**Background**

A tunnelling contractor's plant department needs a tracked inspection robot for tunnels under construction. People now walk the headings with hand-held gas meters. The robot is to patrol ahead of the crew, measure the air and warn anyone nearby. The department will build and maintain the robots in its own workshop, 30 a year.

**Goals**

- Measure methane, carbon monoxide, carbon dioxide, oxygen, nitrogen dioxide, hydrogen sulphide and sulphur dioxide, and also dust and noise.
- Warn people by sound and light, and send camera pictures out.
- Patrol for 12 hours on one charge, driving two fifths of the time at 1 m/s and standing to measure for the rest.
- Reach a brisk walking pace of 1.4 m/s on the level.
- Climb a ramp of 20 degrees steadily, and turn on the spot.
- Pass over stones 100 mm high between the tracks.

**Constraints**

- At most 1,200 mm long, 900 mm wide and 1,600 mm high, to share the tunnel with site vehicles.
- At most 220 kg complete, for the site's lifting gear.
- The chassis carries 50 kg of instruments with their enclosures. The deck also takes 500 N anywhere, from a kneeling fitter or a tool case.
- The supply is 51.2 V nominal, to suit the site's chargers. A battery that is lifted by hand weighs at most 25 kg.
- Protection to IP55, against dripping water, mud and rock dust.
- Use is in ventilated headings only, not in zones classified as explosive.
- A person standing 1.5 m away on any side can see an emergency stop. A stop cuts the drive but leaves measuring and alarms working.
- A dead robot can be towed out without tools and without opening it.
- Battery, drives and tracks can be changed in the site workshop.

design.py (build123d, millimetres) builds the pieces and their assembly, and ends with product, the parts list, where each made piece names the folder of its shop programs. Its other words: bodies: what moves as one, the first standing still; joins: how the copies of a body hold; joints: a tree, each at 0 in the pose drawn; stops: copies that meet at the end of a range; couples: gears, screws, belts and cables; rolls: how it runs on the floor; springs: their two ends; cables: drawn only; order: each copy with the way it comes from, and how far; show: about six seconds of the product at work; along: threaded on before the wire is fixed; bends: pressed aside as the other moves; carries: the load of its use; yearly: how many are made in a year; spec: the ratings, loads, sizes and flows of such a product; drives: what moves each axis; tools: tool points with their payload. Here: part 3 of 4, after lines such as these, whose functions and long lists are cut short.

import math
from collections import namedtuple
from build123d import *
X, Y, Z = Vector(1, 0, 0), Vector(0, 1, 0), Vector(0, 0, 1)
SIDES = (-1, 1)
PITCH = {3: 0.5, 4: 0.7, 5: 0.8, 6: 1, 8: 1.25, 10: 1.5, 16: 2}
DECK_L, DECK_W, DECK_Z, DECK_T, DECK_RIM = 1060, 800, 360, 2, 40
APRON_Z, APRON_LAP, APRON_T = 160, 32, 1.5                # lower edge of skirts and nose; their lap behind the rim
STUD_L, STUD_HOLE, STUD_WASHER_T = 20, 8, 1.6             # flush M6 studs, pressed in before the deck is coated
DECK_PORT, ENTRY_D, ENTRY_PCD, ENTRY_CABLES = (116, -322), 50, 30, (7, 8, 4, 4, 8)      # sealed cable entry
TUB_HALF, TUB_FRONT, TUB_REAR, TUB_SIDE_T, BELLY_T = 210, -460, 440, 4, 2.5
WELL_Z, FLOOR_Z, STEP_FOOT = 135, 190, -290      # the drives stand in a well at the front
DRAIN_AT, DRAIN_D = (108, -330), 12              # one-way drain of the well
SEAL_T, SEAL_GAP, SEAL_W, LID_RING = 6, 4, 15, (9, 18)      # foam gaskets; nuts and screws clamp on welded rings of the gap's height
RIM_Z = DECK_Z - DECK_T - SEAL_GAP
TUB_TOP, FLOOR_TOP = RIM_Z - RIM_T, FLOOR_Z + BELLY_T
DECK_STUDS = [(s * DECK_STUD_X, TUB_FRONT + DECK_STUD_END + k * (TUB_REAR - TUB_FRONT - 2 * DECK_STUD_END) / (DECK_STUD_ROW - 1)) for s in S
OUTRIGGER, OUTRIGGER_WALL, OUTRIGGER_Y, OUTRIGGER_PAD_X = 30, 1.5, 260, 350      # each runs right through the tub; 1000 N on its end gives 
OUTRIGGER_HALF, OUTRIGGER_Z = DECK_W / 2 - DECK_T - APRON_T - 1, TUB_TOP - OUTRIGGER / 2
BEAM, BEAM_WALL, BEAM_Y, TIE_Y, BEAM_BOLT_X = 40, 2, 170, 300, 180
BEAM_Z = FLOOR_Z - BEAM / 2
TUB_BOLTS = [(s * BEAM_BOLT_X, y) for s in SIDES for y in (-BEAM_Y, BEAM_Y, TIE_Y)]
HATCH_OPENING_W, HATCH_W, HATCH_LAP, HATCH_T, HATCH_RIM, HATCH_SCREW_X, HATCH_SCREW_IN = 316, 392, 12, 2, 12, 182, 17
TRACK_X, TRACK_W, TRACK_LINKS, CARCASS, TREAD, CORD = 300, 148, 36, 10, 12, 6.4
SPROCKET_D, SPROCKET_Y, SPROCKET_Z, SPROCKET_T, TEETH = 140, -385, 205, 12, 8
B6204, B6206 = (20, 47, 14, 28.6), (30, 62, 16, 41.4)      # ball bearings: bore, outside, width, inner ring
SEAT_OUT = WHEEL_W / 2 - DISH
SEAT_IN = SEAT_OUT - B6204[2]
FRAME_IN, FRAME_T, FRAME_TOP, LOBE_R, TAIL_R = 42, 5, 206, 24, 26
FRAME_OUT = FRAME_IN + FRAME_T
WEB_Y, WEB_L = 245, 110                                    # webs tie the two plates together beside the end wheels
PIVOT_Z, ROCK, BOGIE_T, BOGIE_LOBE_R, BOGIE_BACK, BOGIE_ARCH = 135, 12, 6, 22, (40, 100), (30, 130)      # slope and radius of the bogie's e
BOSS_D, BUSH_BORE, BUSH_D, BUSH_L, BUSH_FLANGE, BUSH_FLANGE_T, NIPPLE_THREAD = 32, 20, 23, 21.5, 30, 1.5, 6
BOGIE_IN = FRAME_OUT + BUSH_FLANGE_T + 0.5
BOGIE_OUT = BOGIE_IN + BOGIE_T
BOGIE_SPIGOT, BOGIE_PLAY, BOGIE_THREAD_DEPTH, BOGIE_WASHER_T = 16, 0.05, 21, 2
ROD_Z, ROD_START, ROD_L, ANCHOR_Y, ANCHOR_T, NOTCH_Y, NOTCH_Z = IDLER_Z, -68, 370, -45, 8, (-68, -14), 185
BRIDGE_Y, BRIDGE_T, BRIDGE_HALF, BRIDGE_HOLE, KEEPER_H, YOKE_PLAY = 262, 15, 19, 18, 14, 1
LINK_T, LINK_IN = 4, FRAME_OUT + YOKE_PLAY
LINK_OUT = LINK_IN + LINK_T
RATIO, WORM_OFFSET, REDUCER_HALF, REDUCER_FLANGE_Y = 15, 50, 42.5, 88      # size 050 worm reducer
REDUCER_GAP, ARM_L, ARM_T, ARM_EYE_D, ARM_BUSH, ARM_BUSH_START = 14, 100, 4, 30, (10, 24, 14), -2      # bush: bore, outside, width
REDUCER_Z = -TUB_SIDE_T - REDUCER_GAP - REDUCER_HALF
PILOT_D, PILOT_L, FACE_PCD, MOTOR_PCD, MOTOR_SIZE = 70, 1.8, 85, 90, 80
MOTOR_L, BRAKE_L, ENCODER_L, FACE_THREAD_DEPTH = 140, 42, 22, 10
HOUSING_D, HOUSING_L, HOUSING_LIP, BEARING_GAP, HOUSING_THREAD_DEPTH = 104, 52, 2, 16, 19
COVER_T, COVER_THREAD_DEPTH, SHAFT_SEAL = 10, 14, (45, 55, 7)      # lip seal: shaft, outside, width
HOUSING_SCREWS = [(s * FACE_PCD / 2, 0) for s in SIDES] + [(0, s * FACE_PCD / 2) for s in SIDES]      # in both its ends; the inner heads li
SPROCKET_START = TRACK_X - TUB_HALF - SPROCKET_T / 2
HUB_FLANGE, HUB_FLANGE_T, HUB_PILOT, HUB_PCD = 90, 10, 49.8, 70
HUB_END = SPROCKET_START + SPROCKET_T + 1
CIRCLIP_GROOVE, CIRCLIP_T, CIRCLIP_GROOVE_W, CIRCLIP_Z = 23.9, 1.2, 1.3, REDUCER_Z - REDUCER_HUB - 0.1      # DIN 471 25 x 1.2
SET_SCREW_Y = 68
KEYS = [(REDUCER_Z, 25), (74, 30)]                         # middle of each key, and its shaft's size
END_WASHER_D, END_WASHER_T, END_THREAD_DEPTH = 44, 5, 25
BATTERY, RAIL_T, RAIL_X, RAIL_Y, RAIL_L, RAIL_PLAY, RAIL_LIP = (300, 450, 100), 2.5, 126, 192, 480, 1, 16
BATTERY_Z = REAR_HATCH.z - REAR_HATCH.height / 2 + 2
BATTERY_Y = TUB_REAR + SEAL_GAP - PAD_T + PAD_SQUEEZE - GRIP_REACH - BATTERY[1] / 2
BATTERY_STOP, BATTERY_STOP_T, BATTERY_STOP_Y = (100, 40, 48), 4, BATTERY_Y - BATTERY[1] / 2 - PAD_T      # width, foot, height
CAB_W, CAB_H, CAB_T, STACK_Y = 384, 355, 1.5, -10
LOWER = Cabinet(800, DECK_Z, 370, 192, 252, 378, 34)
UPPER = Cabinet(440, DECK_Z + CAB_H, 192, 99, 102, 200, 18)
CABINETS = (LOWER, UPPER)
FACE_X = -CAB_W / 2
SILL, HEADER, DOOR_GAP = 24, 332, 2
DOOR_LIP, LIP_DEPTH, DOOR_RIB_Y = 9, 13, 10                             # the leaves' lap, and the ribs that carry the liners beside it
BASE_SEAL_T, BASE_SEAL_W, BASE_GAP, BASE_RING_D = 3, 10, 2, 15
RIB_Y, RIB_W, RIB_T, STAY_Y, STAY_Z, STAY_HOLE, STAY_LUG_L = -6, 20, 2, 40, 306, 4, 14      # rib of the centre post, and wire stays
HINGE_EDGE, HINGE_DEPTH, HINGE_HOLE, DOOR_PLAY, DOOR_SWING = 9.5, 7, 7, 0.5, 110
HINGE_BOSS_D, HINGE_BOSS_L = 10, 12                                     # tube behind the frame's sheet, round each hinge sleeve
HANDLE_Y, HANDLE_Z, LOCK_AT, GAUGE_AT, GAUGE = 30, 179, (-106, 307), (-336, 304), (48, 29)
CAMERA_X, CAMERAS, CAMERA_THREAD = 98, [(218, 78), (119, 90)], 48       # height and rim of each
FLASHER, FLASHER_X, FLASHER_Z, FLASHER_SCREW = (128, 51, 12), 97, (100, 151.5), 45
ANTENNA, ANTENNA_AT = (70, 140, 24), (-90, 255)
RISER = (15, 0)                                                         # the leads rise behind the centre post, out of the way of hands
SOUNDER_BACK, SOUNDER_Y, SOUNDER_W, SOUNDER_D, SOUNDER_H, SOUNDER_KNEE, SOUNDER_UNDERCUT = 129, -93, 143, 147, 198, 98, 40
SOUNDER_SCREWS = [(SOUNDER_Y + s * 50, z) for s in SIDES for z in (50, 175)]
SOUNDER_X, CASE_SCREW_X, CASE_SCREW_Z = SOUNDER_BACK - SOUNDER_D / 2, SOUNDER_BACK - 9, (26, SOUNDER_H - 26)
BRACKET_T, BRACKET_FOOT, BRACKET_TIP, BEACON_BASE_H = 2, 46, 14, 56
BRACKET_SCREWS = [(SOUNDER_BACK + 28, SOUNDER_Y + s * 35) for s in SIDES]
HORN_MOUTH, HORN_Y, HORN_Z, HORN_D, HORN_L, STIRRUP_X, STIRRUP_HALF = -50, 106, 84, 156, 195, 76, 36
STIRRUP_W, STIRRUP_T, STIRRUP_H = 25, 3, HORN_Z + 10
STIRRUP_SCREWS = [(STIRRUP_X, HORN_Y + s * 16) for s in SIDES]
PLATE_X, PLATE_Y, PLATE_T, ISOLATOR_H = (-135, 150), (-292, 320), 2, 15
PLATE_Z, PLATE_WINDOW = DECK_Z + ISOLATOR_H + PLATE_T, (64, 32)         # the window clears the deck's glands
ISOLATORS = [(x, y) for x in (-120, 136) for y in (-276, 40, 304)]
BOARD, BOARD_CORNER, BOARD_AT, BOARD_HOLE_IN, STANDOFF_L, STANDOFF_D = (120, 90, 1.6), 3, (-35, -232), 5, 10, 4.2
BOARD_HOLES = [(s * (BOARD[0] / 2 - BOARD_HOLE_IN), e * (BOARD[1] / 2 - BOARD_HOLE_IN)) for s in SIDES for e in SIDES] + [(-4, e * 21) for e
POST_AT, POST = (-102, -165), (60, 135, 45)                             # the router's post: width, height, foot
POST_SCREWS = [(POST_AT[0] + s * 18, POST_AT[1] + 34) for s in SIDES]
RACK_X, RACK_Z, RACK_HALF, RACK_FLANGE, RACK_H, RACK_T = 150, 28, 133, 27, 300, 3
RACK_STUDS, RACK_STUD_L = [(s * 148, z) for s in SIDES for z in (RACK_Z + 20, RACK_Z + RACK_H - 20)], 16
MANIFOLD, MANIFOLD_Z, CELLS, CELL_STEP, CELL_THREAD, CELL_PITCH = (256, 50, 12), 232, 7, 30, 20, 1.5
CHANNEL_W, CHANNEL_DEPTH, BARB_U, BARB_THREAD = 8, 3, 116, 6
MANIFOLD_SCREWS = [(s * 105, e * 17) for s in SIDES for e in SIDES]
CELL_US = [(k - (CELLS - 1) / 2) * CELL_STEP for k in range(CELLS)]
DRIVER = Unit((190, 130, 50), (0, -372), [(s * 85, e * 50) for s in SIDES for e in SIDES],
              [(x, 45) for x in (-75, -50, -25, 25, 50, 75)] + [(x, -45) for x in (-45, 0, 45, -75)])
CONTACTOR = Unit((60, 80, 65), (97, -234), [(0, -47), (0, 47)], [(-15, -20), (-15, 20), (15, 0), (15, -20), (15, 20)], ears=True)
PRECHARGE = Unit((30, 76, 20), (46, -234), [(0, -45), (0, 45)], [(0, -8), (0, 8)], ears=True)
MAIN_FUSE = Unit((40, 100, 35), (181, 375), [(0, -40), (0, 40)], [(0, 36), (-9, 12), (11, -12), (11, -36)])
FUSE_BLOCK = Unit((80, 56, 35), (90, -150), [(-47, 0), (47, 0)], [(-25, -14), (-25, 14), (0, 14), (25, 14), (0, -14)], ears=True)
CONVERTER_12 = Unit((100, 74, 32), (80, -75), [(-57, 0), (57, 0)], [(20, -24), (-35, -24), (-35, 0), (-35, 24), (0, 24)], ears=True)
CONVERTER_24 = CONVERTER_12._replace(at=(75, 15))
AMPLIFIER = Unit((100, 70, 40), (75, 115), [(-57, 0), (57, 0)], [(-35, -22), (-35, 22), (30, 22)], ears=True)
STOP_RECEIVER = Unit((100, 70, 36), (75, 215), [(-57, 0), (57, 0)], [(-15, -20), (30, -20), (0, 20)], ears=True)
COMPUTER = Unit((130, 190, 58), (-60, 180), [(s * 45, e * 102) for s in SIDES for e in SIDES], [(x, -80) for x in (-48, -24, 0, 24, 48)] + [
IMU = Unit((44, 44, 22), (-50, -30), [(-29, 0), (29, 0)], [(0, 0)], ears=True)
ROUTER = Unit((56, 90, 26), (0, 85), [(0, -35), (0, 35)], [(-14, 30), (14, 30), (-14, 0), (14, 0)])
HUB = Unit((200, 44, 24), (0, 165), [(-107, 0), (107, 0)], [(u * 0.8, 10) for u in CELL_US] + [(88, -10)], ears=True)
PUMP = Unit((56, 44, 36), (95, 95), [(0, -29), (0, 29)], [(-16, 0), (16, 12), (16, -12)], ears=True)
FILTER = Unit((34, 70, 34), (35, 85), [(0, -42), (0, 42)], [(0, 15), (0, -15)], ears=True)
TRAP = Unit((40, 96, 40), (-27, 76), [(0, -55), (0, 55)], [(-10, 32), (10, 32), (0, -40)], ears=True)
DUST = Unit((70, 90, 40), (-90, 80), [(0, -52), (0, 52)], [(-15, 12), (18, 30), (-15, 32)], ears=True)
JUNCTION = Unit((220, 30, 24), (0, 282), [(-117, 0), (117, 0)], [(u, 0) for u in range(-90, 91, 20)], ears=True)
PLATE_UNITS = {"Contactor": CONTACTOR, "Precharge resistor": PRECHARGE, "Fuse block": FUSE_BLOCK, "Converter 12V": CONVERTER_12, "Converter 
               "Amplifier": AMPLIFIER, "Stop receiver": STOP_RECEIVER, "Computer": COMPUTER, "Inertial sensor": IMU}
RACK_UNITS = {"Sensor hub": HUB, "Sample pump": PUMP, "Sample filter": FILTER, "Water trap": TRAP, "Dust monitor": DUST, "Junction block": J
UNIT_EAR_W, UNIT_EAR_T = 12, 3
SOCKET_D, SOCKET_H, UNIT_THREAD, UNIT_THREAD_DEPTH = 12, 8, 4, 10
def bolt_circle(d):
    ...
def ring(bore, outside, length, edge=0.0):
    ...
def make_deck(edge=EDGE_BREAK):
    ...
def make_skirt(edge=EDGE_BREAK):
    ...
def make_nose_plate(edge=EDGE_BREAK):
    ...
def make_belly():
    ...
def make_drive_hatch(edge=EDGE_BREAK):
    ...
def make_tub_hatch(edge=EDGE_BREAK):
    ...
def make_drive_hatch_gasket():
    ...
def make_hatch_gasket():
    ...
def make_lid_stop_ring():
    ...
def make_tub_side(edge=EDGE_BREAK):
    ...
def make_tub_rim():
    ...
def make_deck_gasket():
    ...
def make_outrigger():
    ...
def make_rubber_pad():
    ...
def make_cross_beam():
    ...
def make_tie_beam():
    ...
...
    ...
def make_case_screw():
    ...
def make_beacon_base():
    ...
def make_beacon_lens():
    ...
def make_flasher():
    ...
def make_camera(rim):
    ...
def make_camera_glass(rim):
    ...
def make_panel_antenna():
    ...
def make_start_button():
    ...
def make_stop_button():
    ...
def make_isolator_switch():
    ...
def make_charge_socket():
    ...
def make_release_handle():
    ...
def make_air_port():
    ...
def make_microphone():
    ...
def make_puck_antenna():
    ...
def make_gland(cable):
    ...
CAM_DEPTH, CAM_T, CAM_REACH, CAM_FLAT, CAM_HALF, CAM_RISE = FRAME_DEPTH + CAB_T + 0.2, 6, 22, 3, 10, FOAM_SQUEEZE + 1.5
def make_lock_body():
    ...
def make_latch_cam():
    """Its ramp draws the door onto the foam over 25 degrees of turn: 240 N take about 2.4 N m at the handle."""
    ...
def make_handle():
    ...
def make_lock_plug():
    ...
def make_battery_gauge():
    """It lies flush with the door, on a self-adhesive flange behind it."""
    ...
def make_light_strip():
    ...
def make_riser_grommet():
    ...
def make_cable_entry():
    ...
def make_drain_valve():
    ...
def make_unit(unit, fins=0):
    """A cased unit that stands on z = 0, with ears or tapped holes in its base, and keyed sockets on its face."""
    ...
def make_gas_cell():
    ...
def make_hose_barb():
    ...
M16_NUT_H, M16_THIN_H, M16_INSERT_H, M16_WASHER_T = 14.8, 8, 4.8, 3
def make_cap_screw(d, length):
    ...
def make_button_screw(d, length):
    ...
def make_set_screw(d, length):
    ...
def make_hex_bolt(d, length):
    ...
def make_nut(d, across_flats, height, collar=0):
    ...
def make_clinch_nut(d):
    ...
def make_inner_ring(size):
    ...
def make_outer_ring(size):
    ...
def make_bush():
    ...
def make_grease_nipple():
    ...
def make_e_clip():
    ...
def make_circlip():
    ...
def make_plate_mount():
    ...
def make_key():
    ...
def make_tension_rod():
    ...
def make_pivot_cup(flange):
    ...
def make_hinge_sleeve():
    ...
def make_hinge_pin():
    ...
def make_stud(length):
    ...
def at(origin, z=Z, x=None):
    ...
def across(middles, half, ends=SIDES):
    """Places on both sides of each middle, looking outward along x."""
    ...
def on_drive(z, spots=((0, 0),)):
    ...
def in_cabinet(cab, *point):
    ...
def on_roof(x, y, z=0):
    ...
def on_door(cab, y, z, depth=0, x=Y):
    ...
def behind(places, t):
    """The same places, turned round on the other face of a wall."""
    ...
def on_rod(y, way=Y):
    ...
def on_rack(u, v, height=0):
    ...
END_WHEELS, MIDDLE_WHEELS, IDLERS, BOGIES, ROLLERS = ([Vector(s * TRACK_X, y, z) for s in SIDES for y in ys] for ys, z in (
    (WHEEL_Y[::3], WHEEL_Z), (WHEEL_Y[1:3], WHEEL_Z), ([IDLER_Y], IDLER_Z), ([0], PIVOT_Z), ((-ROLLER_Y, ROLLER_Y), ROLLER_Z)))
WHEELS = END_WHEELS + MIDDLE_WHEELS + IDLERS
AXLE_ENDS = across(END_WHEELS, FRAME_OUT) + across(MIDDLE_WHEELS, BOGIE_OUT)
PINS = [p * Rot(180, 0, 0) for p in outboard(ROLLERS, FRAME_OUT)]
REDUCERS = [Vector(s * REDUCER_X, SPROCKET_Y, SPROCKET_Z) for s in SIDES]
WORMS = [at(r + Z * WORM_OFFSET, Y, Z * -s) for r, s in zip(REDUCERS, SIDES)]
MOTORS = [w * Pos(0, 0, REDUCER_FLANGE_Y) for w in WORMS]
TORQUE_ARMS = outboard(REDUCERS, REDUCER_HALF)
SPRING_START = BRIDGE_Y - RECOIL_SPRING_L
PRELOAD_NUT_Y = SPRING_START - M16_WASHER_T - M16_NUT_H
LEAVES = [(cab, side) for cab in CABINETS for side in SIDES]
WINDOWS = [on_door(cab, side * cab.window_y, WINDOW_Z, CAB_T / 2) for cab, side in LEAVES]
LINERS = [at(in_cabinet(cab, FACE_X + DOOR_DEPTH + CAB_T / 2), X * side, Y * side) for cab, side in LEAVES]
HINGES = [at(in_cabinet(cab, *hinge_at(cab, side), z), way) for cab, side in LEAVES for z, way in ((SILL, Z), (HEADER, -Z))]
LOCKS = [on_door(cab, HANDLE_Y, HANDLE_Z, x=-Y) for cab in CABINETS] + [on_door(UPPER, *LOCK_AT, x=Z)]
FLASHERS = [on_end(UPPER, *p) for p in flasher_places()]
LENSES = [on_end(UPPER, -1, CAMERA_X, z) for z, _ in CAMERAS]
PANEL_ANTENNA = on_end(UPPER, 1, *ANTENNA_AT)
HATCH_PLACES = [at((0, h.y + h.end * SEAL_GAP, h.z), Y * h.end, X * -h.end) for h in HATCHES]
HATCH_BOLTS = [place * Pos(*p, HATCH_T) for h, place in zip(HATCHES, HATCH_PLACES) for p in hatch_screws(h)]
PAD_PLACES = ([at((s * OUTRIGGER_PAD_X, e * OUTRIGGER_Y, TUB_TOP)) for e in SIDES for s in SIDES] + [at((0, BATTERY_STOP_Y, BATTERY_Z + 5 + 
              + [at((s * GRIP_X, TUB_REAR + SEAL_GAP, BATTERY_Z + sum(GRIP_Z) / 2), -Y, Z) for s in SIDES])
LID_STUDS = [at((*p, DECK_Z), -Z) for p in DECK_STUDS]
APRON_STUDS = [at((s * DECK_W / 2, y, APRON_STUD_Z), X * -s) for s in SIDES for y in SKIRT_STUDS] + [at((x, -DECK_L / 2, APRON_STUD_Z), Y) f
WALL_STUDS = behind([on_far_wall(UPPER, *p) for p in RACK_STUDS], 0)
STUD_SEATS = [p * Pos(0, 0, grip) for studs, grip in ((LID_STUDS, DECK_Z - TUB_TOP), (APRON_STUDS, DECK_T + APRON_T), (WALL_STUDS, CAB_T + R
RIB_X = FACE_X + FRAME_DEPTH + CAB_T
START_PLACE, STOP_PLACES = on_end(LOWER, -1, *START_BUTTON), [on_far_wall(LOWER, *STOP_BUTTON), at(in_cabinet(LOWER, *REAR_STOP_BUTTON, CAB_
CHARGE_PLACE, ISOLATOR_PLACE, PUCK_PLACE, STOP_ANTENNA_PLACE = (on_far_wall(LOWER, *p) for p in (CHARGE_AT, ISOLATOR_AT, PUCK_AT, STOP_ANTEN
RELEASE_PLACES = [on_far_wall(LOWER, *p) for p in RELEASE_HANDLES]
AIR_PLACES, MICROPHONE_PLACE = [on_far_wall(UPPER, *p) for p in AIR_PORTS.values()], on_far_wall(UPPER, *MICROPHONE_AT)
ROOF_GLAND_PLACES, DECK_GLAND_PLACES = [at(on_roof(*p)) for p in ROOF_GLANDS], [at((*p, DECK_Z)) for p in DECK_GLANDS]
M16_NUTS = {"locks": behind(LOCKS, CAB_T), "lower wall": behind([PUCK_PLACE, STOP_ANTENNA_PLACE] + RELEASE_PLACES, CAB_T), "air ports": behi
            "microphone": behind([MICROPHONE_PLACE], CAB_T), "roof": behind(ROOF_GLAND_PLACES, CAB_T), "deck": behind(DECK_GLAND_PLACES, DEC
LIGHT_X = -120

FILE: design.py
UNIT_PLACES = {
    "Motor driver": (DRIVER, at((*DRIVER.at, WELL_Z + BELLY_T)), BELLY_T),
    "Main fuse": (MAIN_FUSE, at((*MAIN_FUSE.at, FLOOR_TOP)), BELLY_T),
    **{name: (u, at((*u.at, PLATE_Z)), PLATE_T) for name, u in PLATE_UNITS.items()},
    "Router": (ROUTER, at((POST_AT[0], POST_AT[1] + BRACKET_T, PLATE_Z + ROUTER.at[1]), Y, -X), BRACKET_T),
    **{name: (u, on_rack(*u.at), RACK_T) for name, u in RACK_UNITS.items()}}
UNIT_SCREWS = [(name, place * Pos(*p, UNIT_EAR_T) if u.ears else behind([place * Pos(*p)], t)[0]) for name, (u, place, t) in UNIT_PLACES.items() for p in u.screws]
BOARD_Z = PLATE_Z - PLATE_T + STANDOFF_L
BOARD_POSTS = [(BOARD_AT[0] + x, BOARD_AT[1] + y) for x, y in BOARD_HOLES]
LOWER_BOLTS = [in_cabinet(LOWER, *p, 0) for p in cabinet_bolts(LOWER)]
UPPER_BOLTS = [in_cabinet(UPPER, *p, 0) for p in cabinet_bolts(UPPER)]
ROOF_BOLTS = [on_roof(*p) for p in BRACKET_SCREWS + STIRRUP_SCREWS]
CABINET_SCREWS = (behind([at(p) for p in LOWER_BOLTS], DECK_T) + behind([at(p) for p in UPPER_BOLTS], CAB_T)
                  + [at(p + Z * t) for spots, t in ((ROOF_BOLTS[:2], BRACKET_T), (ROOF_BOLTS[2:], STIRRUP_T)) for p in spots])
M6_CLINCH = {"Deck": behind([at((*p, DECK_Z)) for p in ISOLATORS], DECK_T),
             "Lower pan": [at(p + Z * (BASE_GAP + CAB_T)) for p in LOWER_BOLTS],
             "Upper pan": [at(p + Z * (BASE_GAP + CAB_T)) for p in UPPER_BOLTS],
             "Upper hood": behind([at(p) for p in ROOF_BOLTS], CAB_T),
             "Belly": behind(HATCH_BOLTS, HATCH_T + SEAL_GAP + BELLY_T)}
M4_CLINCH = {"Electronics plate": behind([at((*p, PLATE_Z)) for p in PLATE_NUTS], PLATE_T), "Analyser rack": behind([on_rack(*p) for p in RACK_NUTS], RACK_T)}
HORN_PLACE = at(on_roof(HORN_MOUTH, HORN_Y, HORN_Z), X, -Z)
BEACON = on_roof(SOUNDER_X + 4, SOUNDER_Y, SOUNDER_H)


def each(places, piece):
    return [p * piece for p in places]


def all_of(groups):
    return [p for places in groups.values() for p in places]


def unit(name, fins=0):
    return UNIT_PLACES[name][1] * make_unit(UNIT_PLACES[name][0], fins)


if __name__ == "__main__":
    road_wheel, flasher, m16_nut, m16_thin = make_road_wheel(), make_flasher(), make_nut(16, 24, M16_NUT_H), make_nut(16, 24, M16_THIN_H)
    assembly = Compound(children=[
        Pos(0, 0, DECK_Z) * make_deck(),  # Deck-1
        *each([at((s * (DECK_W / 2 - DECK_T - APRON_T), 0, APRON_Z), X * s, Y * s) for s in SIDES], make_skirt()),  # Skirt
        at((0, DECK_T + APRON_T - DECK_L / 2, APRON_Z), -Y) * make_nose_plate(),  # Nose plate-1
        *each(LID_STUDS + APRON_STUDS, make_stud(STUD_L)),  # Deck stud
        *each(WALL_STUDS, make_stud(RACK_STUD_L)),  # Rack stud
        *each(STUD_SEATS, ring(6.4, 18, STUD_WASHER_T)),  # Stud washer
        *each([p * Pos(0, 0, STUD_WASHER_T) for p in STUD_SEATS], make_nut(6, 10, 5.2, 1.8)),  # Stud nut
        Pos(0, (TUB_FRONT + TUB_REAR) / 2, RIM_Z + SEAL_GAP - SEAL_T) * make_deck_gasket(),  # Deck gasket-1
        *each(HATCH_BOLTS, make_button_screw(6, 16)),  # Lid screw
        *each([Pos(*p, RIM_Z) for p in DECK_STUDS] + behind(HATCH_BOLTS, HATCH_T), make_lid_stop_ring()),  # Lid stop ring
        HATCH_PLACES[0] * make_drive_hatch(),  # Drive hatch-1
        HATCH_PLACES[0] * Pos(0, 0, -SEAL_T) * make_drive_hatch_gasket(),  # Drive hatch gasket-1
        HATCH_PLACES[1] * make_tub_hatch(),  # Tub hatch-1
        HATCH_PLACES[1] * Pos(0, 0, -SEAL_T) * make_hatch_gasket(),  # Hatch gasket-1
        *each(DECK_GLAND_PLACES, make_gland(5)),  # Deck gland
        Pos(*DECK_PORT, DECK_Z) * make_cable_entry(),  # Cable entry-1
        Pos(*DRAIN_AT, WELL_Z + BELLY_T) * make_drain_valve(),  # Drain valve-1
        Location() * make_belly(),  # Belly-1
        *each([at((x, 0, 0), X) for x in (-TUB_HALF, TUB_HALF - TUB_SIDE_T)], make_tub_side()),  # Tub side
        Pos(0, 0, TUB_TOP) * make_tub_rim(),  # Tub rim-1
        *each([Pos(0, s * OUTRIGGER_Y, OUTRIGGER_Z) for s in SIDES], make_outrigger()),  # Outrigger
        *each(PAD_PLACES, make_rubber_pad()),  # Rubber pad
        *each([Pos(0, s * BEAM_Y, BEAM_Z) for s in SIDES], make_cross_beam()),  # Cross beam
        Pos(0, TIE_Y, BEAM_Z) * make_tie_beam(),  # Tie beam-1
        *each([Pos(*p, FLOOR_Z - BEAM) for p in TUB_BOLTS], make_beam_sleeve()),  # Beam sleeve

        *each([at((*p, FLOOR_Z - BEAM), -Z) for p in TUB_BOLTS], make_hex_bolt(10, 60)),  # Tub bolt
        *each([Pos(*p, FLOOR_TOP) for p in TUB_BOLTS], make_nut(10, 16, 8.4, 3)),  # Tub nut
        *each([at((s * TRACK_X + w, 0, 0), X) for s in SIDES for w in (-FRAME_OUT, FRAME_IN)], make_track_plate()),  # Track plate
        *each([Pos(s * TRACK_X, e * WEB_Y, FLOOR_Z - BEAM) for s in SIDES for e in SIDES], make_frame_web()),  # Frame web
        *each(on_rod(ANCHOR_Y + ANCHOR_T, -Y), make_rod_anchor()),  # Rod anchor
        *each([at(p, X) for p in BOGIES], make_bogie_boss()),  # Bogie boss
        *each([at(p - Z * (BOSS_D / 2), -Z) for p in BOGIES], make_grease_nipple()),  # Grease nipple
        *each([at(p + X * w, X) for p in BOGIES for w in (-BOGIE_OUT, BOGIE_IN)], make_bogie_plate()),  # Bogie plate
        *each(across(BOGIES, FRAME_OUT), make_bush()),  # Bogie bush
        *each([at(p, X) for p in BOGIES], make_bogie_shaft()),  # Bogie shaft
        *each(across(BOGIES, BOGIE_OUT), ring(8.4, 24, BOGIE_WASHER_T)),  # Bogie washer
        *each(across(BOGIES, BOGIE_OUT + BOGIE_WASHER_T), make_hex_bolt(8, 20)),  # Bogie bolt
        *each(PINS, make_roller_pin()),  # Roller pin
        *each([p * Pos(0, 0, PIN_GRIP + 0.05) for p in PINS], make_e_clip()),  # Pin clip
        *each([at(p, X) for p in END_WHEELS], road_wheel),  # End wheel
        *each([at(p, X) for p in MIDDLE_WHEELS], road_wheel),  # Middle wheel
        *each([at(p, X) for p in IDLERS], make_idler()),  # Idler
        *each(across(WHEELS, SEAT_IN), make_outer_ring(B6204)),  # Wheel bearing outer
        *each(across(WHEELS, SEAT_IN), make_inner_ring(B6204)),  # Wheel bearing inner
        *each([at(p - X * SEAT_IN, X) for p in WHEELS], make_bearing_spacer()),  # Bearing spacer
        *each(across(END_WHEELS, SEAT_OUT), make_wheel_spacer()),  # Wheel spacer
        *each(across(MIDDLE_WHEELS, SEAT_OUT), make_bogie_spacer()),  # Bogie spacer
        *each(across(IDLERS, SEAT_OUT), make_idler_slider()),  # Idler slider
        *each([at(p, X) for p in END_WHEELS], make_wheel_axle()),  # Wheel axle
        *each([at(p, X) for p in MIDDLE_WHEELS], make_bogie_axle()),  # Bogie axle
        *each([at(p, X) for p in IDLERS], make_idler_axle()),  # Idler axle
        *each(AXLE_ENDS + across(IDLERS, LINK_OUT) + on_rod(SPRING_START - M16_WASHER_T), ring(17, 30, M16_WASHER_T)),  # Washer M16
        *each([p * Pos(0, 0, M16_WASHER_T) for p in AXLE_ENDS] + on_rod(PRELOAD_NUT_Y), m16_nut),  # Nut M16
        *each([p * Pos(0, 0, M16_WASHER_T + M16_NUT_H) for p in AXLE_ENDS] + on_rod(PRELOAD_NUT_Y, -Y) + on_rod(ANCHOR_Y + ANCHOR_T) + on_rod(ANCHOR_Y, -Y), m16_thin),  # Lock nut M16
        *each(across(IDLERS, LINK_OUT + M16_WASHER_T) + on_rod(BRIDGE_Y + BRIDGE_T), make_nut(16, 24, M16_NUT_H, M16_INSERT_H)),  # Nylock M16
        *each(on_rod(ROD_START, -Y), make_tension_rod()),  # Tension rod
        *each(on_rod(SPRING_START), make_recoil_spring()),  # Recoil spring
        *each(on_rod(BRIDGE_Y + BRIDGE_T, -Y), make_yoke_bridge()),  # Yoke bridge
        *each([at((s * TRACK_X + w, 0, 0), X) for s in SIDES for w in (-LINK_OUT, LINK_IN)], make_yoke_link()),  # Yoke link
        *each([at(p, X) for p in ROLLERS], make_return_roller()),  # Return roller
        *each([at((s * TRACK_X, 0, 0), X) for s in SIDES], make_track()),  # Track
        *each([at(p) for p in REDUCERS], make_reducer_case()),  # Reducer case
        *each(on_drive(REDUCER_Z), make_reducer_output()),  # Reducer output
        *each(WORMS, make_reducer_worm()),  # Reducer worm
        *each(TORQUE_ARMS, make_torque_arm()),  # Torque arm
        *each([p * Pos(ARM_L, 0, ARM_BUSH_START) for p in TORQUE_ARMS], ring(*ARM_BUSH)),  # Torque arm bush
        *each([p * Pos(*q, ARM_T) for p in TORQUE_ARMS for q in bolt_circle(FACE_PCD)], make_button_screw(8, 12)),  # Torque arm screw
        *each([p * Pos(ARM_L, 0, REDUCER_GAP + TUB_SIDE_T) for p in TORQUE_ARMS], make_torque_pin()),  # Torque pin
        *each(on_drive(CIRCLIP_Z - CIRCLIP_T), make_circlip()),  # Shaft circlip
        *each(MOTORS, make_motor_stator()),  # Motor stator
        *each(MOTORS, make_motor_rotor()),  # Motor rotor
        *each(MOTORS, make_motor_brake()),  # Motor brake
        *each(MOTORS, make_motor_encoder()),  # Motor encoder
        *each([m * Pos(*p, 6) for m in MOTORS for p in bolt_circle(MOTOR_PCD)], make_cap_screw(6, 16)),  # Motor screw
        *each([w * at((0, 15.5, SET_SCREW_Y), Y) for w in WORMS], make_set_screw(5, 6)),  # Worm set screw
        *each(on_drive(0), make_bearing_housing()),  # Bearing housing
        *each(on_drive(0), make_drive_shaft()),  # Drive shaft
        *each(on_drive(0, [(d / 2, 0, middle) for middle, d in KEYS]), make_key()),  # Shaft key
        *each(on_drive(HOUSING_LIP, [(0, 0, 0), (0, 0, B6206[2] + BEARING_GAP)]), make_outer_ring(B6206)),  # Shaft bearing outer
        *each(on_drive(HOUSING_LIP, [(0, 0, 0), (0, 0, B6206[2] + BEARING_GAP)]), make_inner_ring(B6206)),  # Shaft bearing inner
        *each(on_drive(HOUSING_LIP + B6206[2]), make_shaft_spacer()),  # Shaft spacer
        *each(on_drive(HOUSING_LIP + B6206[2]), make_ring_spacer()),  # Ring spacer
        *each(on_drive(HOUSING_L), make_seal_cover()),  # Seal cover
        *each(on_drive(HOUSING_L), ring(*SHAFT_SEAL)),  # Shaft seal
        *each(behind(on_drive(0, HOUSING_SCREWS), TUB_SIDE_T), make_hex_bolt(8, 20)),  # Housing screw
        *each(on_drive(HOUSING_L + COVER_T, HOUSING_SCREWS), make_cap_screw(6, 20)),  # Cover screw
        *each(on_drive(0), make_sprocket_hub()),  # Sprocket hub
        *each(on_drive(SPROCKET_START), make_sprocket()),  # Sprocket
        *each(on_drive(SPROCKET_START + SPROCKET_T, bolt_circle(HUB_PCD)), make_cap_screw(8, 20)),  # Sprocket screw
        *each(on_drive(HUB_END), make_end_washer()),  # End washer
        *each(on_drive(HUB_END + END_WASHER_T), make_hex_bolt(10, 25)),  # End bolt
        Pos(0, BATTERY_Y, BATTERY_Z) * make_battery(),  # Battery-1
        *each([at((0, RAIL_Y, 0), Z, X * s) for s in SIDES], make_battery_rail()),  # Battery rail
        Pos(0, BATTERY_STOP_Y, FLOOR_TOP) * make_battery_stop(),  # Battery stop-1
        CHARGE_PLACE * make_charge_socket(),  # Charge socket-1
        ISOLATOR_PLACE * make_isolator_switch(),  # Isolator switch-1
        unit("Motor driver", 11),  # Motor driver-1
        unit("Contactor"),  # Contactor-1
        unit("Precharge resistor"),  # Precharge resistor-1
        unit("Main fuse"),  # Main fuse-1
        *each([Pos(*p, DECK_Z) for p in ISOLATORS], make_plate_mount()),  # Plate mount
        Pos(0, 0, PLATE_Z) * make_electronics_plate(),  # Electronics plate-1
        *each([Pos(*p, PLATE_Z) for p in ISOLATORS], make_button_screw(6, 8)),  # Plate screw
        unit("Fuse block"),  # Fuse block-1
        unit("Converter 12V"),  # Converter 12V-1
        unit("Converter 24V"),  # Converter 24V-1
        unit("Amplifier"),  # Amplifier-1
        unit("Stop receiver"),  # Stop receiver-1
        unit("Computer", 11),  # Computer-1
        unit("Inertial sensor"),  # Inertial sensor-1
        Pos(*POST_AT, PLATE_Z) * make_router_post(),  # Router post-1
        unit("Router"),  # Router-1
        Pos(*BOARD_AT, BOARD_Z) * make_control_board(),  # Control board-1
        *each([Pos(*p, PLATE_Z - PLATE_T) for p in BOARD_POSTS], ring(3, STANDOFF_D, STANDOFF_L)),  # Board standoff
        *each([Pos(*p, BOARD_Z + BOARD[2]) for p in BOARD_POSTS], make_button_screw(3, 6)),  # Board screw
        Pos(in_cabinet(LOWER)) * make_lower_hood(),  # Lower hood-1
        Pos(in_cabinet(LOWER)) * make_lower_pan(),  # Lower pan-1
        Pos(in_cabinet(LOWER)) * make_lower_face(),  # Lower face-1
        Pos(in_cabinet(LOWER)) * make_lower_door_frame(),  # Lower door frame-1
        Pos(in_cabinet(LOWER)) * make_lower_door_seal(),  # Lower door seal-1
        Pos(in_cabinet(LOWER)) * make_lower_front_door(),  # Lower front door-1
        Pos(in_cabinet(LOWER)) * make_lower_rear_door(),  # Lower rear door-1
        *each(WINDOWS[:2], make_lower_pane()),  # Lower pane
        *each(WINDOWS[:2], make_glazing_strip(LOWER)),  # Lower glazing strip
        Pos(in_cabinet(UPPER)) * make_upper_hood(),  # Upper hood-1
        Pos(in_cabinet(UPPER)) * make_upper_pan(),  # Upper pan-1
        Pos(in_cabinet(UPPER)) * make_upper_face(),  # Upper face-1
        Pos(in_cabinet(UPPER)) * make_upper_door_frame(),  # Upper door frame-1
        Pos(in_cabinet(UPPER)) * make_upper_door_seal(),  # Upper door seal-1
        Pos(in_cabinet(UPPER)) * make_upper_front_door(),  # Upper front door-1
        Pos(in_cabinet(UPPER)) * make_upper_rear_door(),  # Upper rear door-1
        *each(WINDOWS[2:], make_upper_pane()),  # Upper pane
        *each(WINDOWS[2:], make_glazing_strip(UPPER)),  # Upper glazing strip
        *each([p * Pos(0, 0, -CAB_T - HINGE_BOSS_L) for p in HINGES], make_hinge_boss()),  # Hinge boss
        *each(HINGES, make_hinge_sleeve()),  # Hinge sleeve
        *each(HINGES, make_hinge_pin()),  # Hinge pin
        *each(behind(HINGES[::2], -DOOR_GAP), make_pivot_cup(DOOR_GAP / 2)),  # Sill cup
        *each(behind(HINGES[1::2], -DOOR_GAP), make_pivot_cup(DOOR_GAP / 2 - DOOR_PLAY)),  # Header cup
        *each([at(in_cabinet(cab, FACE_X + CAB_T, side * (DOOR_RIB_Y + CAB_T / 2), 0), -Y) for cab, side in LEAVES], make_door_rib()),  # Door rib
        *each(LINERS[:2], make_lower_door_liner()),  # Lower door liner
        *each(LINERS[2:], make_upper_door_liner()),  # Upper door liner
        *each([at(in_cabinet(cab, RIB_X, RIB_Y, 0), -Y) for cab in CABINETS], make_post_rib()),  # Post rib
        *each([at(in_cabinet(cab, FACE_X + CAB_T, side * STAY_Y, STAY_Z), -Y) for cab, side in LEAVES], make_stay_lug()),  # Stay lug
        Pos(in_cabinet(LOWER, 0, 0, BASE_GAP - BASE_SEAL_T)) * make_lower_base_gasket(),  # Lower base gasket-1
        Pos(in_cabinet(UPPER, 0, 0, BASE_GAP - BASE_SEAL_T)) * make_upper_base_gasket(),  # Upper base gasket-1
        *each([Pos(p) for p in LOWER_BOLTS + UPPER_BOLTS], make_base_stop_ring()),  # Base stop ring
        *each(LOCKS, make_lock_body()),  # Lock body
        *each(LOCKS[:2], make_handle()),  # Door handle
        LOCKS[2] * make_lock_plug(),  # Lock plug-1
        *each(LOCKS, make_latch_cam()),  # Latch cam
        *each(behind(LOCKS, CAM_DEPTH + CAM_T), make_button_screw(4, 8)),  # Cam screw
        on_door(LOWER, *GAUGE_AT) * make_battery_gauge(),  # Battery gauge-1
        *each([at(in_cabinet(cab, LIGHT_X, 0, CAB_H - CAB_T)) for cab in CABINETS], make_light_strip()),  # Light strip
        START_PLACE * make_start_button(),  # Start button-1
        *each(STOP_PLACES, make_stop_button()),  # Stop button
        *each(RELEASE_PLACES, make_release_handle()),  # Release handle
        PUCK_PLACE * make_puck_antenna(),  # Puck antenna-1
        STOP_ANTENNA_PLACE * make_puck_antenna(),  # Stop antenna-1
        *each(AIR_PLACES, make_air_port()),  # Air port
        MICROPHONE_PLACE * make_microphone(),  # Microphone-1
        *each(ROOF_GLAND_PLACES, make_gland(4)),  # Roof gland
        *each(all_of(M16_NUTS), make_nut(16, 19, 5)),  # Panel nut M16
        *each(behind([START_PLACE, CHARGE_PLACE, ISOLATOR_PLACE] + STOP_PLACES, CAB_T), make_nut(22, 27, 6)),  # Panel nut M22
        Pos(in_cabinet(LOWER, *RISER, CAB_H)) * make_riser_grommet(),  # Riser grommet-1
        LENSES[0] * make_camera(CAMERAS[0][1]),  # Day camera-1
        LENSES[0] * make_camera_glass(CAMERAS[0][1]),  # Day camera glass-1
        LENSES[1] * make_camera(CAMERAS[1][1]),  # Thermal camera-1
        LENSES[1] * make_camera_glass(CAMERAS[1][1]),  # Thermal camera window-1
        *each(behind(LENSES, CAB_T), make_nut(CAMERA_THREAD, 55, 7)),  # Camera nut
        *each([FLASHERS[0], FLASHERS[3]], flasher),  # Red flasher
        *each([FLASHERS[1], FLASHERS[2]], flasher),  # Blue flasher
        PANEL_ANTENNA * make_panel_antenna(),  # Panel antenna-1
        *each(behind([f * Pos(s * FLASHER_SCREW, 0) for f in FLASHERS for s in SIDES] + [PANEL_ANTENNA * Pos(0, z - ANTENNA_AT[1]) for _, z in ANTENNA_SCREWS], CAB_T), make_button_screw(4, 8)),  # Wall screw
        Pos(in_cabinet(UPPER)) * make_analyser_rack(),  # Analyser rack-1
        on_rack(0, MANIFOLD_Z) * make_manifold_base(),  # Manifold base-1
        on_rack(0, MANIFOLD_Z, MANIFOLD[2]) * make_manifold_lid(),  # Manifold lid-1
        *each([on_rack(u, MANIFOLD_Z + v, 2 * MANIFOLD[2]) for u, v in MANIFOLD_SCREWS], make_cap_screw(4, 30)),  # Manifold screw
        *each([on_rack(u, MANIFOLD_Z, 2 * MANIFOLD[2]) for u in CELL_US], make_gas_cell()),  # Gas cell
        *each([on_rack(s * BARB_U, MANIFOLD_Z, 2 * MANIFOLD[2]) for s in SIDES], make_hose_barb()),  # Hose barb
        unit("Sensor hub"),  # Sensor hub-1
        unit("Sample pump"),  # Sample pump-1
        unit("Sample filter"),  # Sample filter-1
        unit("Water trap"),  # Water trap-1
        unit("Dust monitor"),  # Dust monitor-1
        unit("Junction block"),  # Junction block-1
        *each([p for _, p in UNIT_SCREWS] + [Pos(*p, PLATE_Z + BRACKET_T) for p in POST_SCREWS], make_button_screw(UNIT_THREAD, 10)),  # Unit screw
        *each(all_of(M4_CLINCH), make_clinch_nut(4)),  # Clinch nut M4
        *each(all_of(M6_CLINCH), make_clinch_nut(6)),  # Clinch nut M6
        *each(CABINET_SCREWS, make_button_screw(6, 12)),  # Cabinet screw
        Pos(on_roof(SOUNDER_BACK, SOUNDER_Y)) * make_sounder_bracket(),  # Sounder bracket-1
        Pos(on_roof(0, 0)) * make_sounder(),  # Sounder-1
        at(on_roof(SOUNDER_FRONT + 43, SOUNDER_Y - SOUNDER_W / 2, SOUNDER_H - 30), -Y) * make_sounder_knob(),  # Sounder knob-1
        at(on_roof(SOUNDER_FRONT + 77, SOUNDER_Y - SOUNDER_W / 2, SOUNDER_H - 32), -Y) * make_sounder_button(),  # Sounder button-1
        *each([at(on_roof(CASE_SCREW_X, SOUNDER_Y + s * SOUNDER_W / 2, z), Y * s) for s in SIDES for z in CASE_SCREW_Z], make_case_screw()),  # Sounder case screw
        Pos(BEACON) * make_beacon_base(),  # Beacon base-1
        Pos(BEACON + Z * BEACON_BASE_H) * make_beacon_lens(),  # Beacon lens-1
        *each([at(on_roof(SOUNDER_BACK + BRACKET_T, *p), X) for p in SOUNDER_SCREWS], make_button_screw(5, 10)),  # Sounder screw
        Pos(on_roof(STIRRUP_X, HORN_Y)) * make_horn_stirrup(),  # Horn stirrup-1
        HORN_PLACE * make_horn(),  # Horn-1
        *each([at(on_roof(STIRRUP_X, HORN_Y + s * (STIRRUP_HALF + STIRRUP_T), HORN_Z), Y * s) for s in SIDES], make_button_screw(6, 12)),  # Horn screw
    ])


# ======== The product
ORANGE, BLACK, ZINC, STAINLESS = "#f2661a paint", "#1c1c1e paint", "zinc steel", "stainless steel"
S235, DC01, ALU, FREE_CUTTING = "mild steel S235", "steel DC01", "aluminium 6061-T6", "free-cutting steel 11SMnPb30"
MADE = {
    (DC01, ORANGE): ["Deck", "Skirt", "Nose plate", "Lower hood", "Lower pan", "Lower face", "Lower door frame", "Lower front door", "Lower rear door",
                     "Upper hood", "Upper pan", "Upper face", "Upper door frame", "Upper front door", "Upper rear door", "Router post", "Sounder bracket",
                     "Tub hatch", "Drive hatch", "Post rib", "Door rib", "Lower door liner", "Upper door liner", "Stay lug", "Base stop ring"],
    (S235, ORANGE): ["Belly", "Tub side", "Tub rim", "Outrigger", "Lid stop ring", "Battery rail", "Battery stop", "Torque pin", "Hinge boss"],
    (S235, BLACK): ["Cross beam", "Tie beam", "Beam sleeve", "Track plate", "Frame web", "Rod anchor", "Bogie boss", "Bogie plate", "Yoke bridge", "Yoke link", "Horn stirrup"],
    ("aluminium 5052-H32", "aluminium"): ["Electronics plate", "Analyser rack"],
    (ALU, BLACK): ["Idler"],
    (ALU, "aluminium"): ["Bearing housing", "Seal cover"],
    ("steel C45", ZINC): ["Wheel axle", "Bogie axle", "Bogie shaft", "Idler axle", "Drive shaft", "Sprocket hub"],
    ("steel C45", "black zinc steel"): ["Roller pin", "Sprocket"],
    (FREE_CUTTING, ZINC): ["Bearing spacer", "Wheel spacer", "Bogie spacer", "Idler slider", "Shaft spacer", "Ring spacer"],
    (S235, ZINC): ["End washer"],
    ("spring steel", BLACK): ["Recoil spring"],
    ("acetal (POM)", "black plastic"): ["Return roller"],
    ("rubber EPDM", "black rubber"): ["Rubber pad"],
    ("foam", "black foam"): ["Lower door seal", "Upper door seal", "Deck gasket", "Hatch gasket", "Drive hatch gasket", "Lower base gasket", "Upper base gasket"],
    ("PC", "clear"): ["Lower pane", "Upper pane"],
    ("acrylic", "clear"): ["Manifold base", "Manifold lid"],
    ("FR4", "green plastic"): ["Control board"]}
STANDARD = {"Lid screw": "ISO7380 M6x16", "Stud nut": "ISO7040 M6", "Nylock M16": "ISO7040 M16", "Tub bolt": "ISO4017 M10x60", "Tub nut": "ISO7040 M10", "Pin clip": "DIN6799 9", "Bogie bolt": "ISO4017 M8x20",
            "Washer M16": "ISO7089 M16", "Nut M16": "ISO4032 M16", "Lock nut M16": "ISO4035 M16", "Tension rod": f"ROD M16x{ROD_L}", "Motor screw": "ISO4762 M6x16", "Housing screw": "ISO4017 M8x20",
            "Cover screw": "ISO4762 M6x20", "Sprocket screw": "ISO4762 M8x20", "End bolt": "ISO4017 M10x25", "Plate screw": "ISO7380 M6x8", "Board standoff": "STANDOFF M3x10", "Board screw": "ISO7380 M3x6",
            "Clinch nut M4": "CLINCH M4", "Clinch nut M6": "CLINCH M6", "Wall screw": "ISO7380 M4x8", "Manifold screw": "ISO4762 M4x30", "Unit screw": "ISO7380 M4x10", "Torque arm screw": "ISO7380 M8x12",
            "Cabinet screw": "ISO7380 M6x12", "Sounder screw": "ISO7380 M5x10", "Horn screw": "ISO7380 M6x12", "Worm set screw": "ISO4026 M5x6", "Cam screw": "ISO7380 M4x8"}


def thread(male, d, start, way, length, pitch=None):
    return {"male": male, "d": d, "pitch": pitch or PITCH[d], "from": list(Vector(*start)), "to": list(Vector(*start) + way * length)}


def bought(name, finish, material, grams, *threads):
    return {"bought": name, "finish": finish, "material": material, "grams": grams, **({"threads": list(threads)} if threads else {})}


def cased(name, u, finish, material, grams):
    return bought(name, finish, material, grams, *(thread(False, UNIT_THREAD, p, Z, UNIT_THREAD_DEPTH) for p in u.screws if not u.ears))


def barrel(d, length, pitch=1.5):
    return thread(True, d, (0, 0, 0), -Z, length, pitch)


REDUCER, MOTOR = f"worm gearbox size 050, {RATIO}:1, hollow shaft 25", "brushless servo motor 48 V 1000 W 3000 rpm, 3.2 N m, with spring-applied brake, its cable release and release switch, and encoder"
TORQUE_ARM = f"torque arm {ARM_L} for size 050, with sleeved rubber bush"
ALARM, CAM_LOCK, HINGE = "sounder with LED beacon 12 V 10 W", "key-locking quarter-turn cam latch 16 mm, keyed alike", "concealed hinge pin 4, spring-loaded, in a closed sleeve of 7"
SPINDLE_THREAD = thread(False, 4, (0, 0, -CAM_DEPTH - CAM_T), Z, 11)
FLASHER_THREADS = [thread(False, 4, (s * FLASHER_SCREW, 0, 0), Z, 8.5) for s in SIDES]
PIECES = {
    **{name: {"folder": name.lower().replace(" ", "_"), "material": material, "finish": finish} for (material, finish), names in MADE.items() for name in names},
    "End wheel": {"folder": "road_wheel", "material": ALU, "finish": BLACK},
    "Middle wheel": {"folder": "road_wheel", "material": ALU, "finish": "#b5162b paint"},
    **{name: {"bought": size} for name, size in STANDARD.items()},
    "Track": bought("rubber track 148 x 60 x 36, steel cord", "#2a2a2a rubber", "rubber", 6200),
    "Wheel bearing outer": bought("ball bearing 6204-2RS", "steel", "steel", 72),
    "Wheel bearing inner": bought("ball bearing 6204-2RS", "steel", "steel", 34),
    "Bogie bush": bought("flanged bush 20 x 23 x 21.5, wrapped bronze with grease pockets", "bronze", "bronze", 22),
    "Bogie washer": bought("large washer ISO 7093 M8", ZINC, "steel", 6),
    "Grease nipple": bought("grease nipple DIN 71412 A M6", ZINC, "steel", 3, barrel(NIPPLE_THREAD, 4, PITCH[NIPPLE_THREAD])),
    "Deck stud": {"bought": f"STUD M6x{STUD_L}", "finish": ORANGE},
    "Rack stud": {"bought": f"STUD M6x{RACK_STUD_L}", "finish": ORANGE},
    "Stud washer": bought("large washer ISO 7093 M6", ZINC, "steel", 3),
    "Reducer case": bought(REDUCER, "#5a7fa8 paint", "aluminium", 2300, *(thread(False, 8, (s * REDUCER_HALF, *p), -X * s, FACE_THREAD_DEPTH) for s in SIDES for p in bolt_circle(FACE_PCD)),
                           *(thread(False, 6, (x, REDUCER_FLANGE_Y, z), -Y, 12) for x, z in MOTOR_SCREWS)),
    "Reducer output": bought(REDUCER, "bronze", "steel", 800),
    "Reducer worm": bought(REDUCER, "steel", "steel", 450, thread(False, 5, (0, 16, SET_SCREW_Y), -Y, 6.5)),
    "Torque arm": bought(TORQUE_ARM, ZINC, "steel", 260),
    "Torque arm bush": bought(TORQUE_ARM, "black rubber", "rubber NR", 15),
    "Shaft circlip": {**bought("circlip DIN 471 25 x 1.2", "blackened steel", "spring steel", 2), "flexible": True},
    "Motor stator": bought(MOTOR, BLACK, "aluminium", 2100),
    "Motor rotor": bought(MOTOR, "steel", "steel", 900),
    "Motor brake": bought(MOTOR, "dark grey paint", "steel", 700),
    "Motor encoder": bought(MOTOR, "black plastic", "aluminium", 150),
    "Shaft key": bought("parallel key DIN 6885 A 8 x 7 x 36", "steel", "steel", 15),
    "Shaft bearing outer": bought("ball bearing 6206-2RS", "steel", "steel", 140),
    "Shaft bearing inner": bought("ball bearing 6206-2RS", "steel", "steel", 60),
    "Shaft seal": bought("double-lip shaft seal 45 x 55 x 7", "black rubber", "rubber NBR", 10),
    "Battery": bought("LiFePO4 battery 51.2 V 50 Ah 100 A (150 A for 30 s) with protection board and thermistor", "#2c4a78 paint", "steel", 22400),
    "Charge socket": bought("charge socket 60 V 20 A with cap", "black plastic", "PA6", 50, barrel(22, 16)),
    "Isolator switch": bought("battery isolator switch 60 V 100 A", "red plastic", "PA6", 120, barrel(22, 16)),
    "Motor driver": cased("dual brushless motor driver 48 V 2 x 50 A, CAN, with enable input and brake outputs", DRIVER, "black anodised aluminium", "aluminium", 1400),
    "Contactor": cased("DC contactor 60 V 100 A, coil 12 V, with auxiliary contact", CONTACTOR, "black plastic", "PA6", 400),
    "Precharge resistor": cased("aluminium-housed resistor 100 ohm 50 W", PRECHARGE, "aluminium", "aluminium", 60),
    "Main fuse": cased("holder with a fuse of 100 A and a fuse of 25 A, 80 V", MAIN_FUSE, "black plastic", "PA6", 130),
    "Plate mount": bought("rubber isolator 20 x 15, M6", "black rubber", "rubber", 15, barrel(6, 8, 1), thread(False, 6, (0, 0, ISOLATOR_H), -Z, 7)),
    "Fuse block": cased("fuse block 80 V, 3 x 5 A, with return bar", FUSE_BLOCK, "black plastic", "PA6", 120),

    "Converter 12V": cased("DC converter 48 V to 12 V 100 W", CONVERTER_12, "aluminium", "aluminium", 350),
    "Converter 24V": cased("DC converter 48 V to 24 V 120 W", CONVERTER_24, "aluminium", "aluminium", 350),
    "Amplifier": cased("audio amplifier 24 V 30 W", AMPLIFIER, "black anodised aluminium", "aluminium", 300),
    "Stop receiver": cased("radio emergency stop receiver 12 V 2 W, 2 safety contacts 6 A that open on a stop or a lost link", STOP_RECEIVER, "yellow plastic", "PC", 250),
    "Computer": cased("fanless navigation computer 24 V 30 W", COMPUTER, "light grey paint", "aluminium", 1500),
    "Inertial sensor": cased("inertial sensor 5 V, USB", IMU, "red anodised aluminium", "aluminium", 60),
    "Router": cased("5G and WLAN router 12 V 6 W", ROUTER, "dark grey paint", "aluminium", 220),
    "Lower glazing strip": bought("glazing strip EPDM, H section for 1.5 and 3, 0.9 m", "black rubber", "rubber EPDM", 70),
    "Upper glazing strip": bought("glazing strip EPDM, H section for 1.5 and 3, 0.6 m", "black rubber", "rubber EPDM", 45),
    "Hinge sleeve": bought(HINGE, STAINLESS, "stainless steel", 3),
    "Hinge pin": bought(HINGE, STAINLESS, "stainless steel", 1.2),
    "Sill cup": bought("closed bush 4 x 7 x 7, flange 1, nylon", "white plastic", "PA6", 0.3),
    "Header cup": bought("closed bush 4 x 7 x 7, flange 0.5, nylon", "white plastic", "PA6", 0.3),
    "Lock body": bought(CAM_LOCK, "chrome", "zinc", 25, barrel(16, 16)),
    "Door handle": bought(CAM_LOCK, "chrome", "zinc", 70, SPINDLE_THREAD),
    "Latch cam": bought("sintered steel tongue 22 with lead-in ramp, for a square of 6", ZINC, "steel", 20),
    "Lock plug": bought(CAM_LOCK, "chrome", "zinc", 22, SPINDLE_THREAD),
    "Battery gauge": bought("battery gauge 48 x 29, 12 to 84 V", "black plastic", "ABS", 20),
    "Light strip": bought("self-adhesive LED light bar 12 V 3 W", "white plastic", "PC", 45),
    "Start button": bought("momentary push button 22 mm 12 V 2 A", "chrome", "stainless steel", 35, barrel(22, 16)),
    "Stop button": bought("emergency stop button 22 mm, latching, 2 NC 10 A, IP65", "red plastic", "PA6", 60, barrel(22, 16)),
    "Puck antenna": bought("5G puck antenna", "black plastic", "ABS", 60, barrel(16, 16)),
    "Stop antenna": bought("433 MHz puck antenna", "black plastic", "ABS", 60, barrel(16, 16)),
    "Release handle": bought("turn-to-lock T-handle M16, sealed, with Bowden cable 5", "yellow plastic", "PA6", 120, barrel(16, 16)),
    "Air port": bought("bulkhead air port M16 with splash guard", STAINLESS, "stainless steel", 50, barrel(16, 16)),
    "Microphone": bought("noise sensor 12 V with wind screen, RS-485", "black plastic", "ABS", 60, barrel(16, 16)),
    "Roof gland": bought("cable gland M16 for 3 to 6 mm, IP68, with sealing washer", "black plastic", "PA6", 10, barrel(16, 10)),
    "Deck gland": bought("cable gland M16 for 4 to 7 mm", "black plastic", "PA6", 10, barrel(16, 10)),
    "Panel nut M16": bought("panel nut M16 x 1.5", ZINC, "brass", 5, thread(False, 16, (0, 0, 0), Z, 5, 1.5)),
    "Panel nut M22": bought("panel nut M22 x 1.5", ZINC, "brass", 12, thread(False, 22, (0, 0, 0), Z, 6, 1.5)),
    "Camera nut": bought("panel nut M48 x 1.5", "aluminium", "aluminium", 15, thread(False, CAMERA_THREAD, (0, 0, 0), Z, 7, 1.5)),
    "Cable entry": bought("cable entry plate IP65 for a hole of 50 in 2 mm, with 5 sealing membranes", "black rubber", "rubber EPDM", 20),
    "Drain valve": bought("duckbill drain grommet for a hole of 12 in 2.5 mm", "black rubber", "rubber EPDM", 2),
    "Riser grommet": bought("grommet 32 for a hole of 38 in 1.5 mm", "black rubber", "rubber EPDM", 6),
    "Day camera": bought("flush camera 1080p, 5 V USB", "chrome", "aluminium", 220, barrel(CAMERA_THREAD, 14)),
    "Day camera glass": bought("flush camera 1080p, 5 V USB", "#101820 plastic", "glass", 15),
    "Thermal camera": bought("flush thermal camera, 5 V USB", "chrome", "aluminium", 260, barrel(CAMERA_THREAD, 14)),
    "Thermal camera window": bought("flush thermal camera, 5 V USB", "#101010 plastic", "glass", 15),
    "Red flasher": bought("surface-mount LED flasher, red, 12 V 3 W", "#8e1220 plastic", "PC", 70, *FLASHER_THREADS),
    "Blue flasher": bought("surface-mount LED flasher, blue, 12 V 3 W", "#23238e plastic", "PC", 70, *FLASHER_THREADS),
    "Panel antenna": bought("WLAN panel antenna", "white plastic", "ASA", 150, *(thread(False, 4, (0, z - ANTENNA_AT[1], 0), Z, 10) for _, z in ANTENNA_SCREWS)),
    "Gas cell": bought("gas sensor cell 5 V, M20 x 1.5 (CH4, CO, CO2, O2, NO2, H2S or SO2)", "#20304a plastic", "ABS", 25, barrel(CELL_THREAD, MANIFOLD[2] - 2)),
    "Hose barb": bought("hose barb M6 for 4 mm hose", "brass", "brass", 5, barrel(BARB_THREAD, MANIFOLD[2], 1)),
    "Sensor hub": cased("gas transmitter 12 V, 8 channels, RS-485", HUB, "light grey plastic", "ABS", 200),
    "Sample pump": cased("diaphragm pump 12 V 2 W, 1 l/min", PUMP, "black plastic", "PA6", 90),
    "Sample filter": cased("sample filter 1 um", FILTER, "white plastic", "PP", 50),
    "Water trap": cased("water trap 30 ml, self-draining", TRAP, "light grey plastic", "PC", 80),
    "Dust monitor": cased("laser dust monitor 12 V 1 W with fan, RS-485", DUST, "aluminium", "aluminium", 250),
    "Junction block": cased("junction block 12 V 10 A, 10 plugs", JUNCTION, "dark grey plastic", "PA6", 160),
    "Sounder": bought(ALARM, "#b3122e paint", "steel", 1700, *(thread(False, 5, (SOUNDER_BACK, *p), -X, 12) for p in SOUNDER_SCREWS)),
    "Sounder knob": bought(ALARM, "black plastic", "ABS", 8),
    "Sounder button": bought(ALARM, "white plastic", "ABS", 3),
    "Sounder case screw": bought(ALARM, "blackened steel", "steel", 1),
    "Beacon base": bought(ALARM, "white plastic", "ABS", 90),
    "Beacon lens": bought(ALARM, "#d21f26 plastic", "PC", 90),
    "Horn": bought("horn loudspeaker 8 ohm 15 W", "#161616 plastic", "ABS", 750, *(thread(False, 6, (0, s * STIRRUP_HALF, STIRRUP_X - HORN_MOUTH), -Y * s, 14) for s in SIDES))}


def n(piece, *numbers):
    return [f"{piece}-{k}" for k in numbers or (1,)]


def nth(piece, index, count=1):
    """The copies of a piece in the index-th place that has count of them."""
    return n(piece, *range(index * count + 1, (index + 1) * count + 1))


def ones(*pieces):
    return [f"{p}-1" for p in pieces]


def put(copies, way=None, travel=40):
    return {"put": copies, **({"from": list(way), "travel": travel} if way is not None else {})}


def led(copies, *moves):
    return {"put": copies, "path": [list(m) for m in moves]}


def from_both_sides(pair, travel=40):
    return [put([c], X * e, travel) for c, e in zip(pair, SIDES)]


def hinge(name, on, origin, axis, **more):
    return {"name": name, "type": "hinge", "on": on, "moves": name, "at": list(origin), "axis": list(axis), **more}


def screws_in(*names):
    return [f"Unit screw-{k + 1}" for k, (name, _) in enumerate(UNIT_SCREWS) if name in names]


def grouped(piece, groups, wanted):
    """The copies of a piece that stand at one group of its places."""
    owners = [name for name, places in groups.items() for _ in places]
    return [f"{piece}-{k + 1}" for k, name in enumerate(owners) if name == wanted]


def clinched(sheet):
    return grouped("Clinch nut M4", M4_CLINCH, sheet) + grouped("Clinch nut M6", M6_CLINCH, sheet)


def panel_nuts(where):
    return grouped("Panel nut M16", M16_NUTS, where)


def join(how, a, others):
    JOINS.extend([a, b, how] for b in others)


SIDE_NAMES = ("right", "left")
BODIES, JOINTS, JOINS, STOPS, COUPLES, SPRINGS, DRIVES, BENDS, ORDER = {"hull": []}, [], [], [], [], [], [], [], []
WHEEL_COPIES = n("End wheel", 1, 2, 3, 4) + n("Middle wheel", 1, 2, 3, 4) + n("Idler", 1, 2)

# Clinch nuts, studs and standoffs are self-clinching: the sheet flows into their groove. They stand as pressed
# Track frames: MIG fillet welds
ORDER += [put(n("Cross beam", 1, 2)), put(n("Track plate", 2), -X, 130), put(n("Track plate", 3), X, 130), put(n("Tie beam"), -Z, 60),
          put(n("Frame web", 1, 2, 3, 4), Z, 130), put(n("Track plate", 1), -X), put(n("Track plate", 4), X), put(n("Rod anchor", 1, 2), Z, 130),
          *from_both_sides(n("Bogie boss", 1, 2), 110), put(n("Beam sleeve", *range(1, 7)), Z, 50)]
for k, beam in enumerate(n("Cross beam", 1, 2) + n("Tie beam")):
    join("weld", beam, n("Beam sleeve", k + 1, k + 4))
join("weld", "Tie beam-1", n("Track plate", 2, 3))
for k in range(2):
    for plate in nth("Track plate", k, 2):
        join("weld", plate, n("Cross beam", 1, 2) + nth("Frame web", k, 2) + nth("Rod anchor", k) + nth("Bogie boss", k))

# Wheels and idlers on their bearings
WHEEL_SPACERS = [nth(piece, k, 2) for piece in ("Wheel spacer", "Bogie spacer") for k in range(4)] + [[], []]
for k, wheel_copy in enumerate(WHEEL_COPIES):
    outer, inner = nth("Wheel bearing outer", k, 2), nth("Wheel bearing inner", k, 2)
    join("press", wheel_copy, outer)
    ORDER.append({"group": f"wheel {k + 1}", "steps": [put([wheel_copy]), put([outer[0], inner[0]], -X), put(nth("Bearing spacer", k), X, 80), put([outer[1], inner[1]], X), *from_both_sides(WHEEL_SPACERS[k])]})

# Bogies and road wheels. A bogie that rocks presses the track down under one wheel, and so only ever tightens it
ROAD_WHEELS = [(2 * k, 4 + 2 * k, 5 + 2 * k, 2 * k + 1) for k in range(2)]      # each side's places in WHEELS, from front to rear
for k, s in enumerate(SIDES):
    bogie = f"{SIDE_NAMES[k]} bogie"
    plates, bushes, washers, bolts = (nth(f"Bogie {p}", k, 2) for p in ("plate", "bush", "washer", "bolt"))
    BODIES[bogie] = plates + washers + bolts + nth("Bogie shaft", k)
    JOINTS.append(hinge(bogie, "hull", BOGIES[k], X, range=[-ROCK, ROCK]))
    STOPS += [{"joint": bogie, "at": e * ROCK, "between": [WHEEL_SPACERS[w][0], nth("Track plate", k, 2)[0]]} for e, w in zip(SIDES, ROAD_WHEELS[k][1:3])]
    join("press", f"Bogie boss-{k + 1}", bushes)
    ORDER += [put(nth("Grease nipple", k), -Z), *from_both_sides(bushes), put(nth("Bogie shaft", k), X * s, 120), *from_both_sides(plates), *from_both_sides(washers), *from_both_sides(bolts)]
    for j, w in enumerate(ROAD_WHEELS[k]):
        road, rocks = f"{SIDE_NAMES[k]} wheel {j + 1}", WHEELS[w] in MIDDLE_WHEELS
        axle_copy, (washers, nuts, locks) = nth("Bogie axle" if rocks else "Wheel axle", w % 4), (nth(p, w, 2) for p in ("Washer M16", "Nut M16", "Lock nut M16"))
        BODIES[bogie if rocks else "hull"] += axle_copy + washers + nuts + locks + WHEEL_SPACERS[w] + nth("Wheel bearing inner", w, 2) + nth("Bearing spacer", w)
        BODIES[road] = [WHEEL_COPIES[w]] + nth("Wheel bearing outer", w, 2)
        JOINTS.append(hinge(road, bogie if rocks else "hull", WHEELS[w], X))
        BENDS += [[f"Track-{k + 1}", WHEEL_COPIES[w]]] * rocks
        ORDER += [put([f"@wheel {w + 1}"], -Z, 110), put(axle_copy, X * s, 180), *from_both_sides(washers), *from_both_sides(nuts), *from_both_sides(locks)]
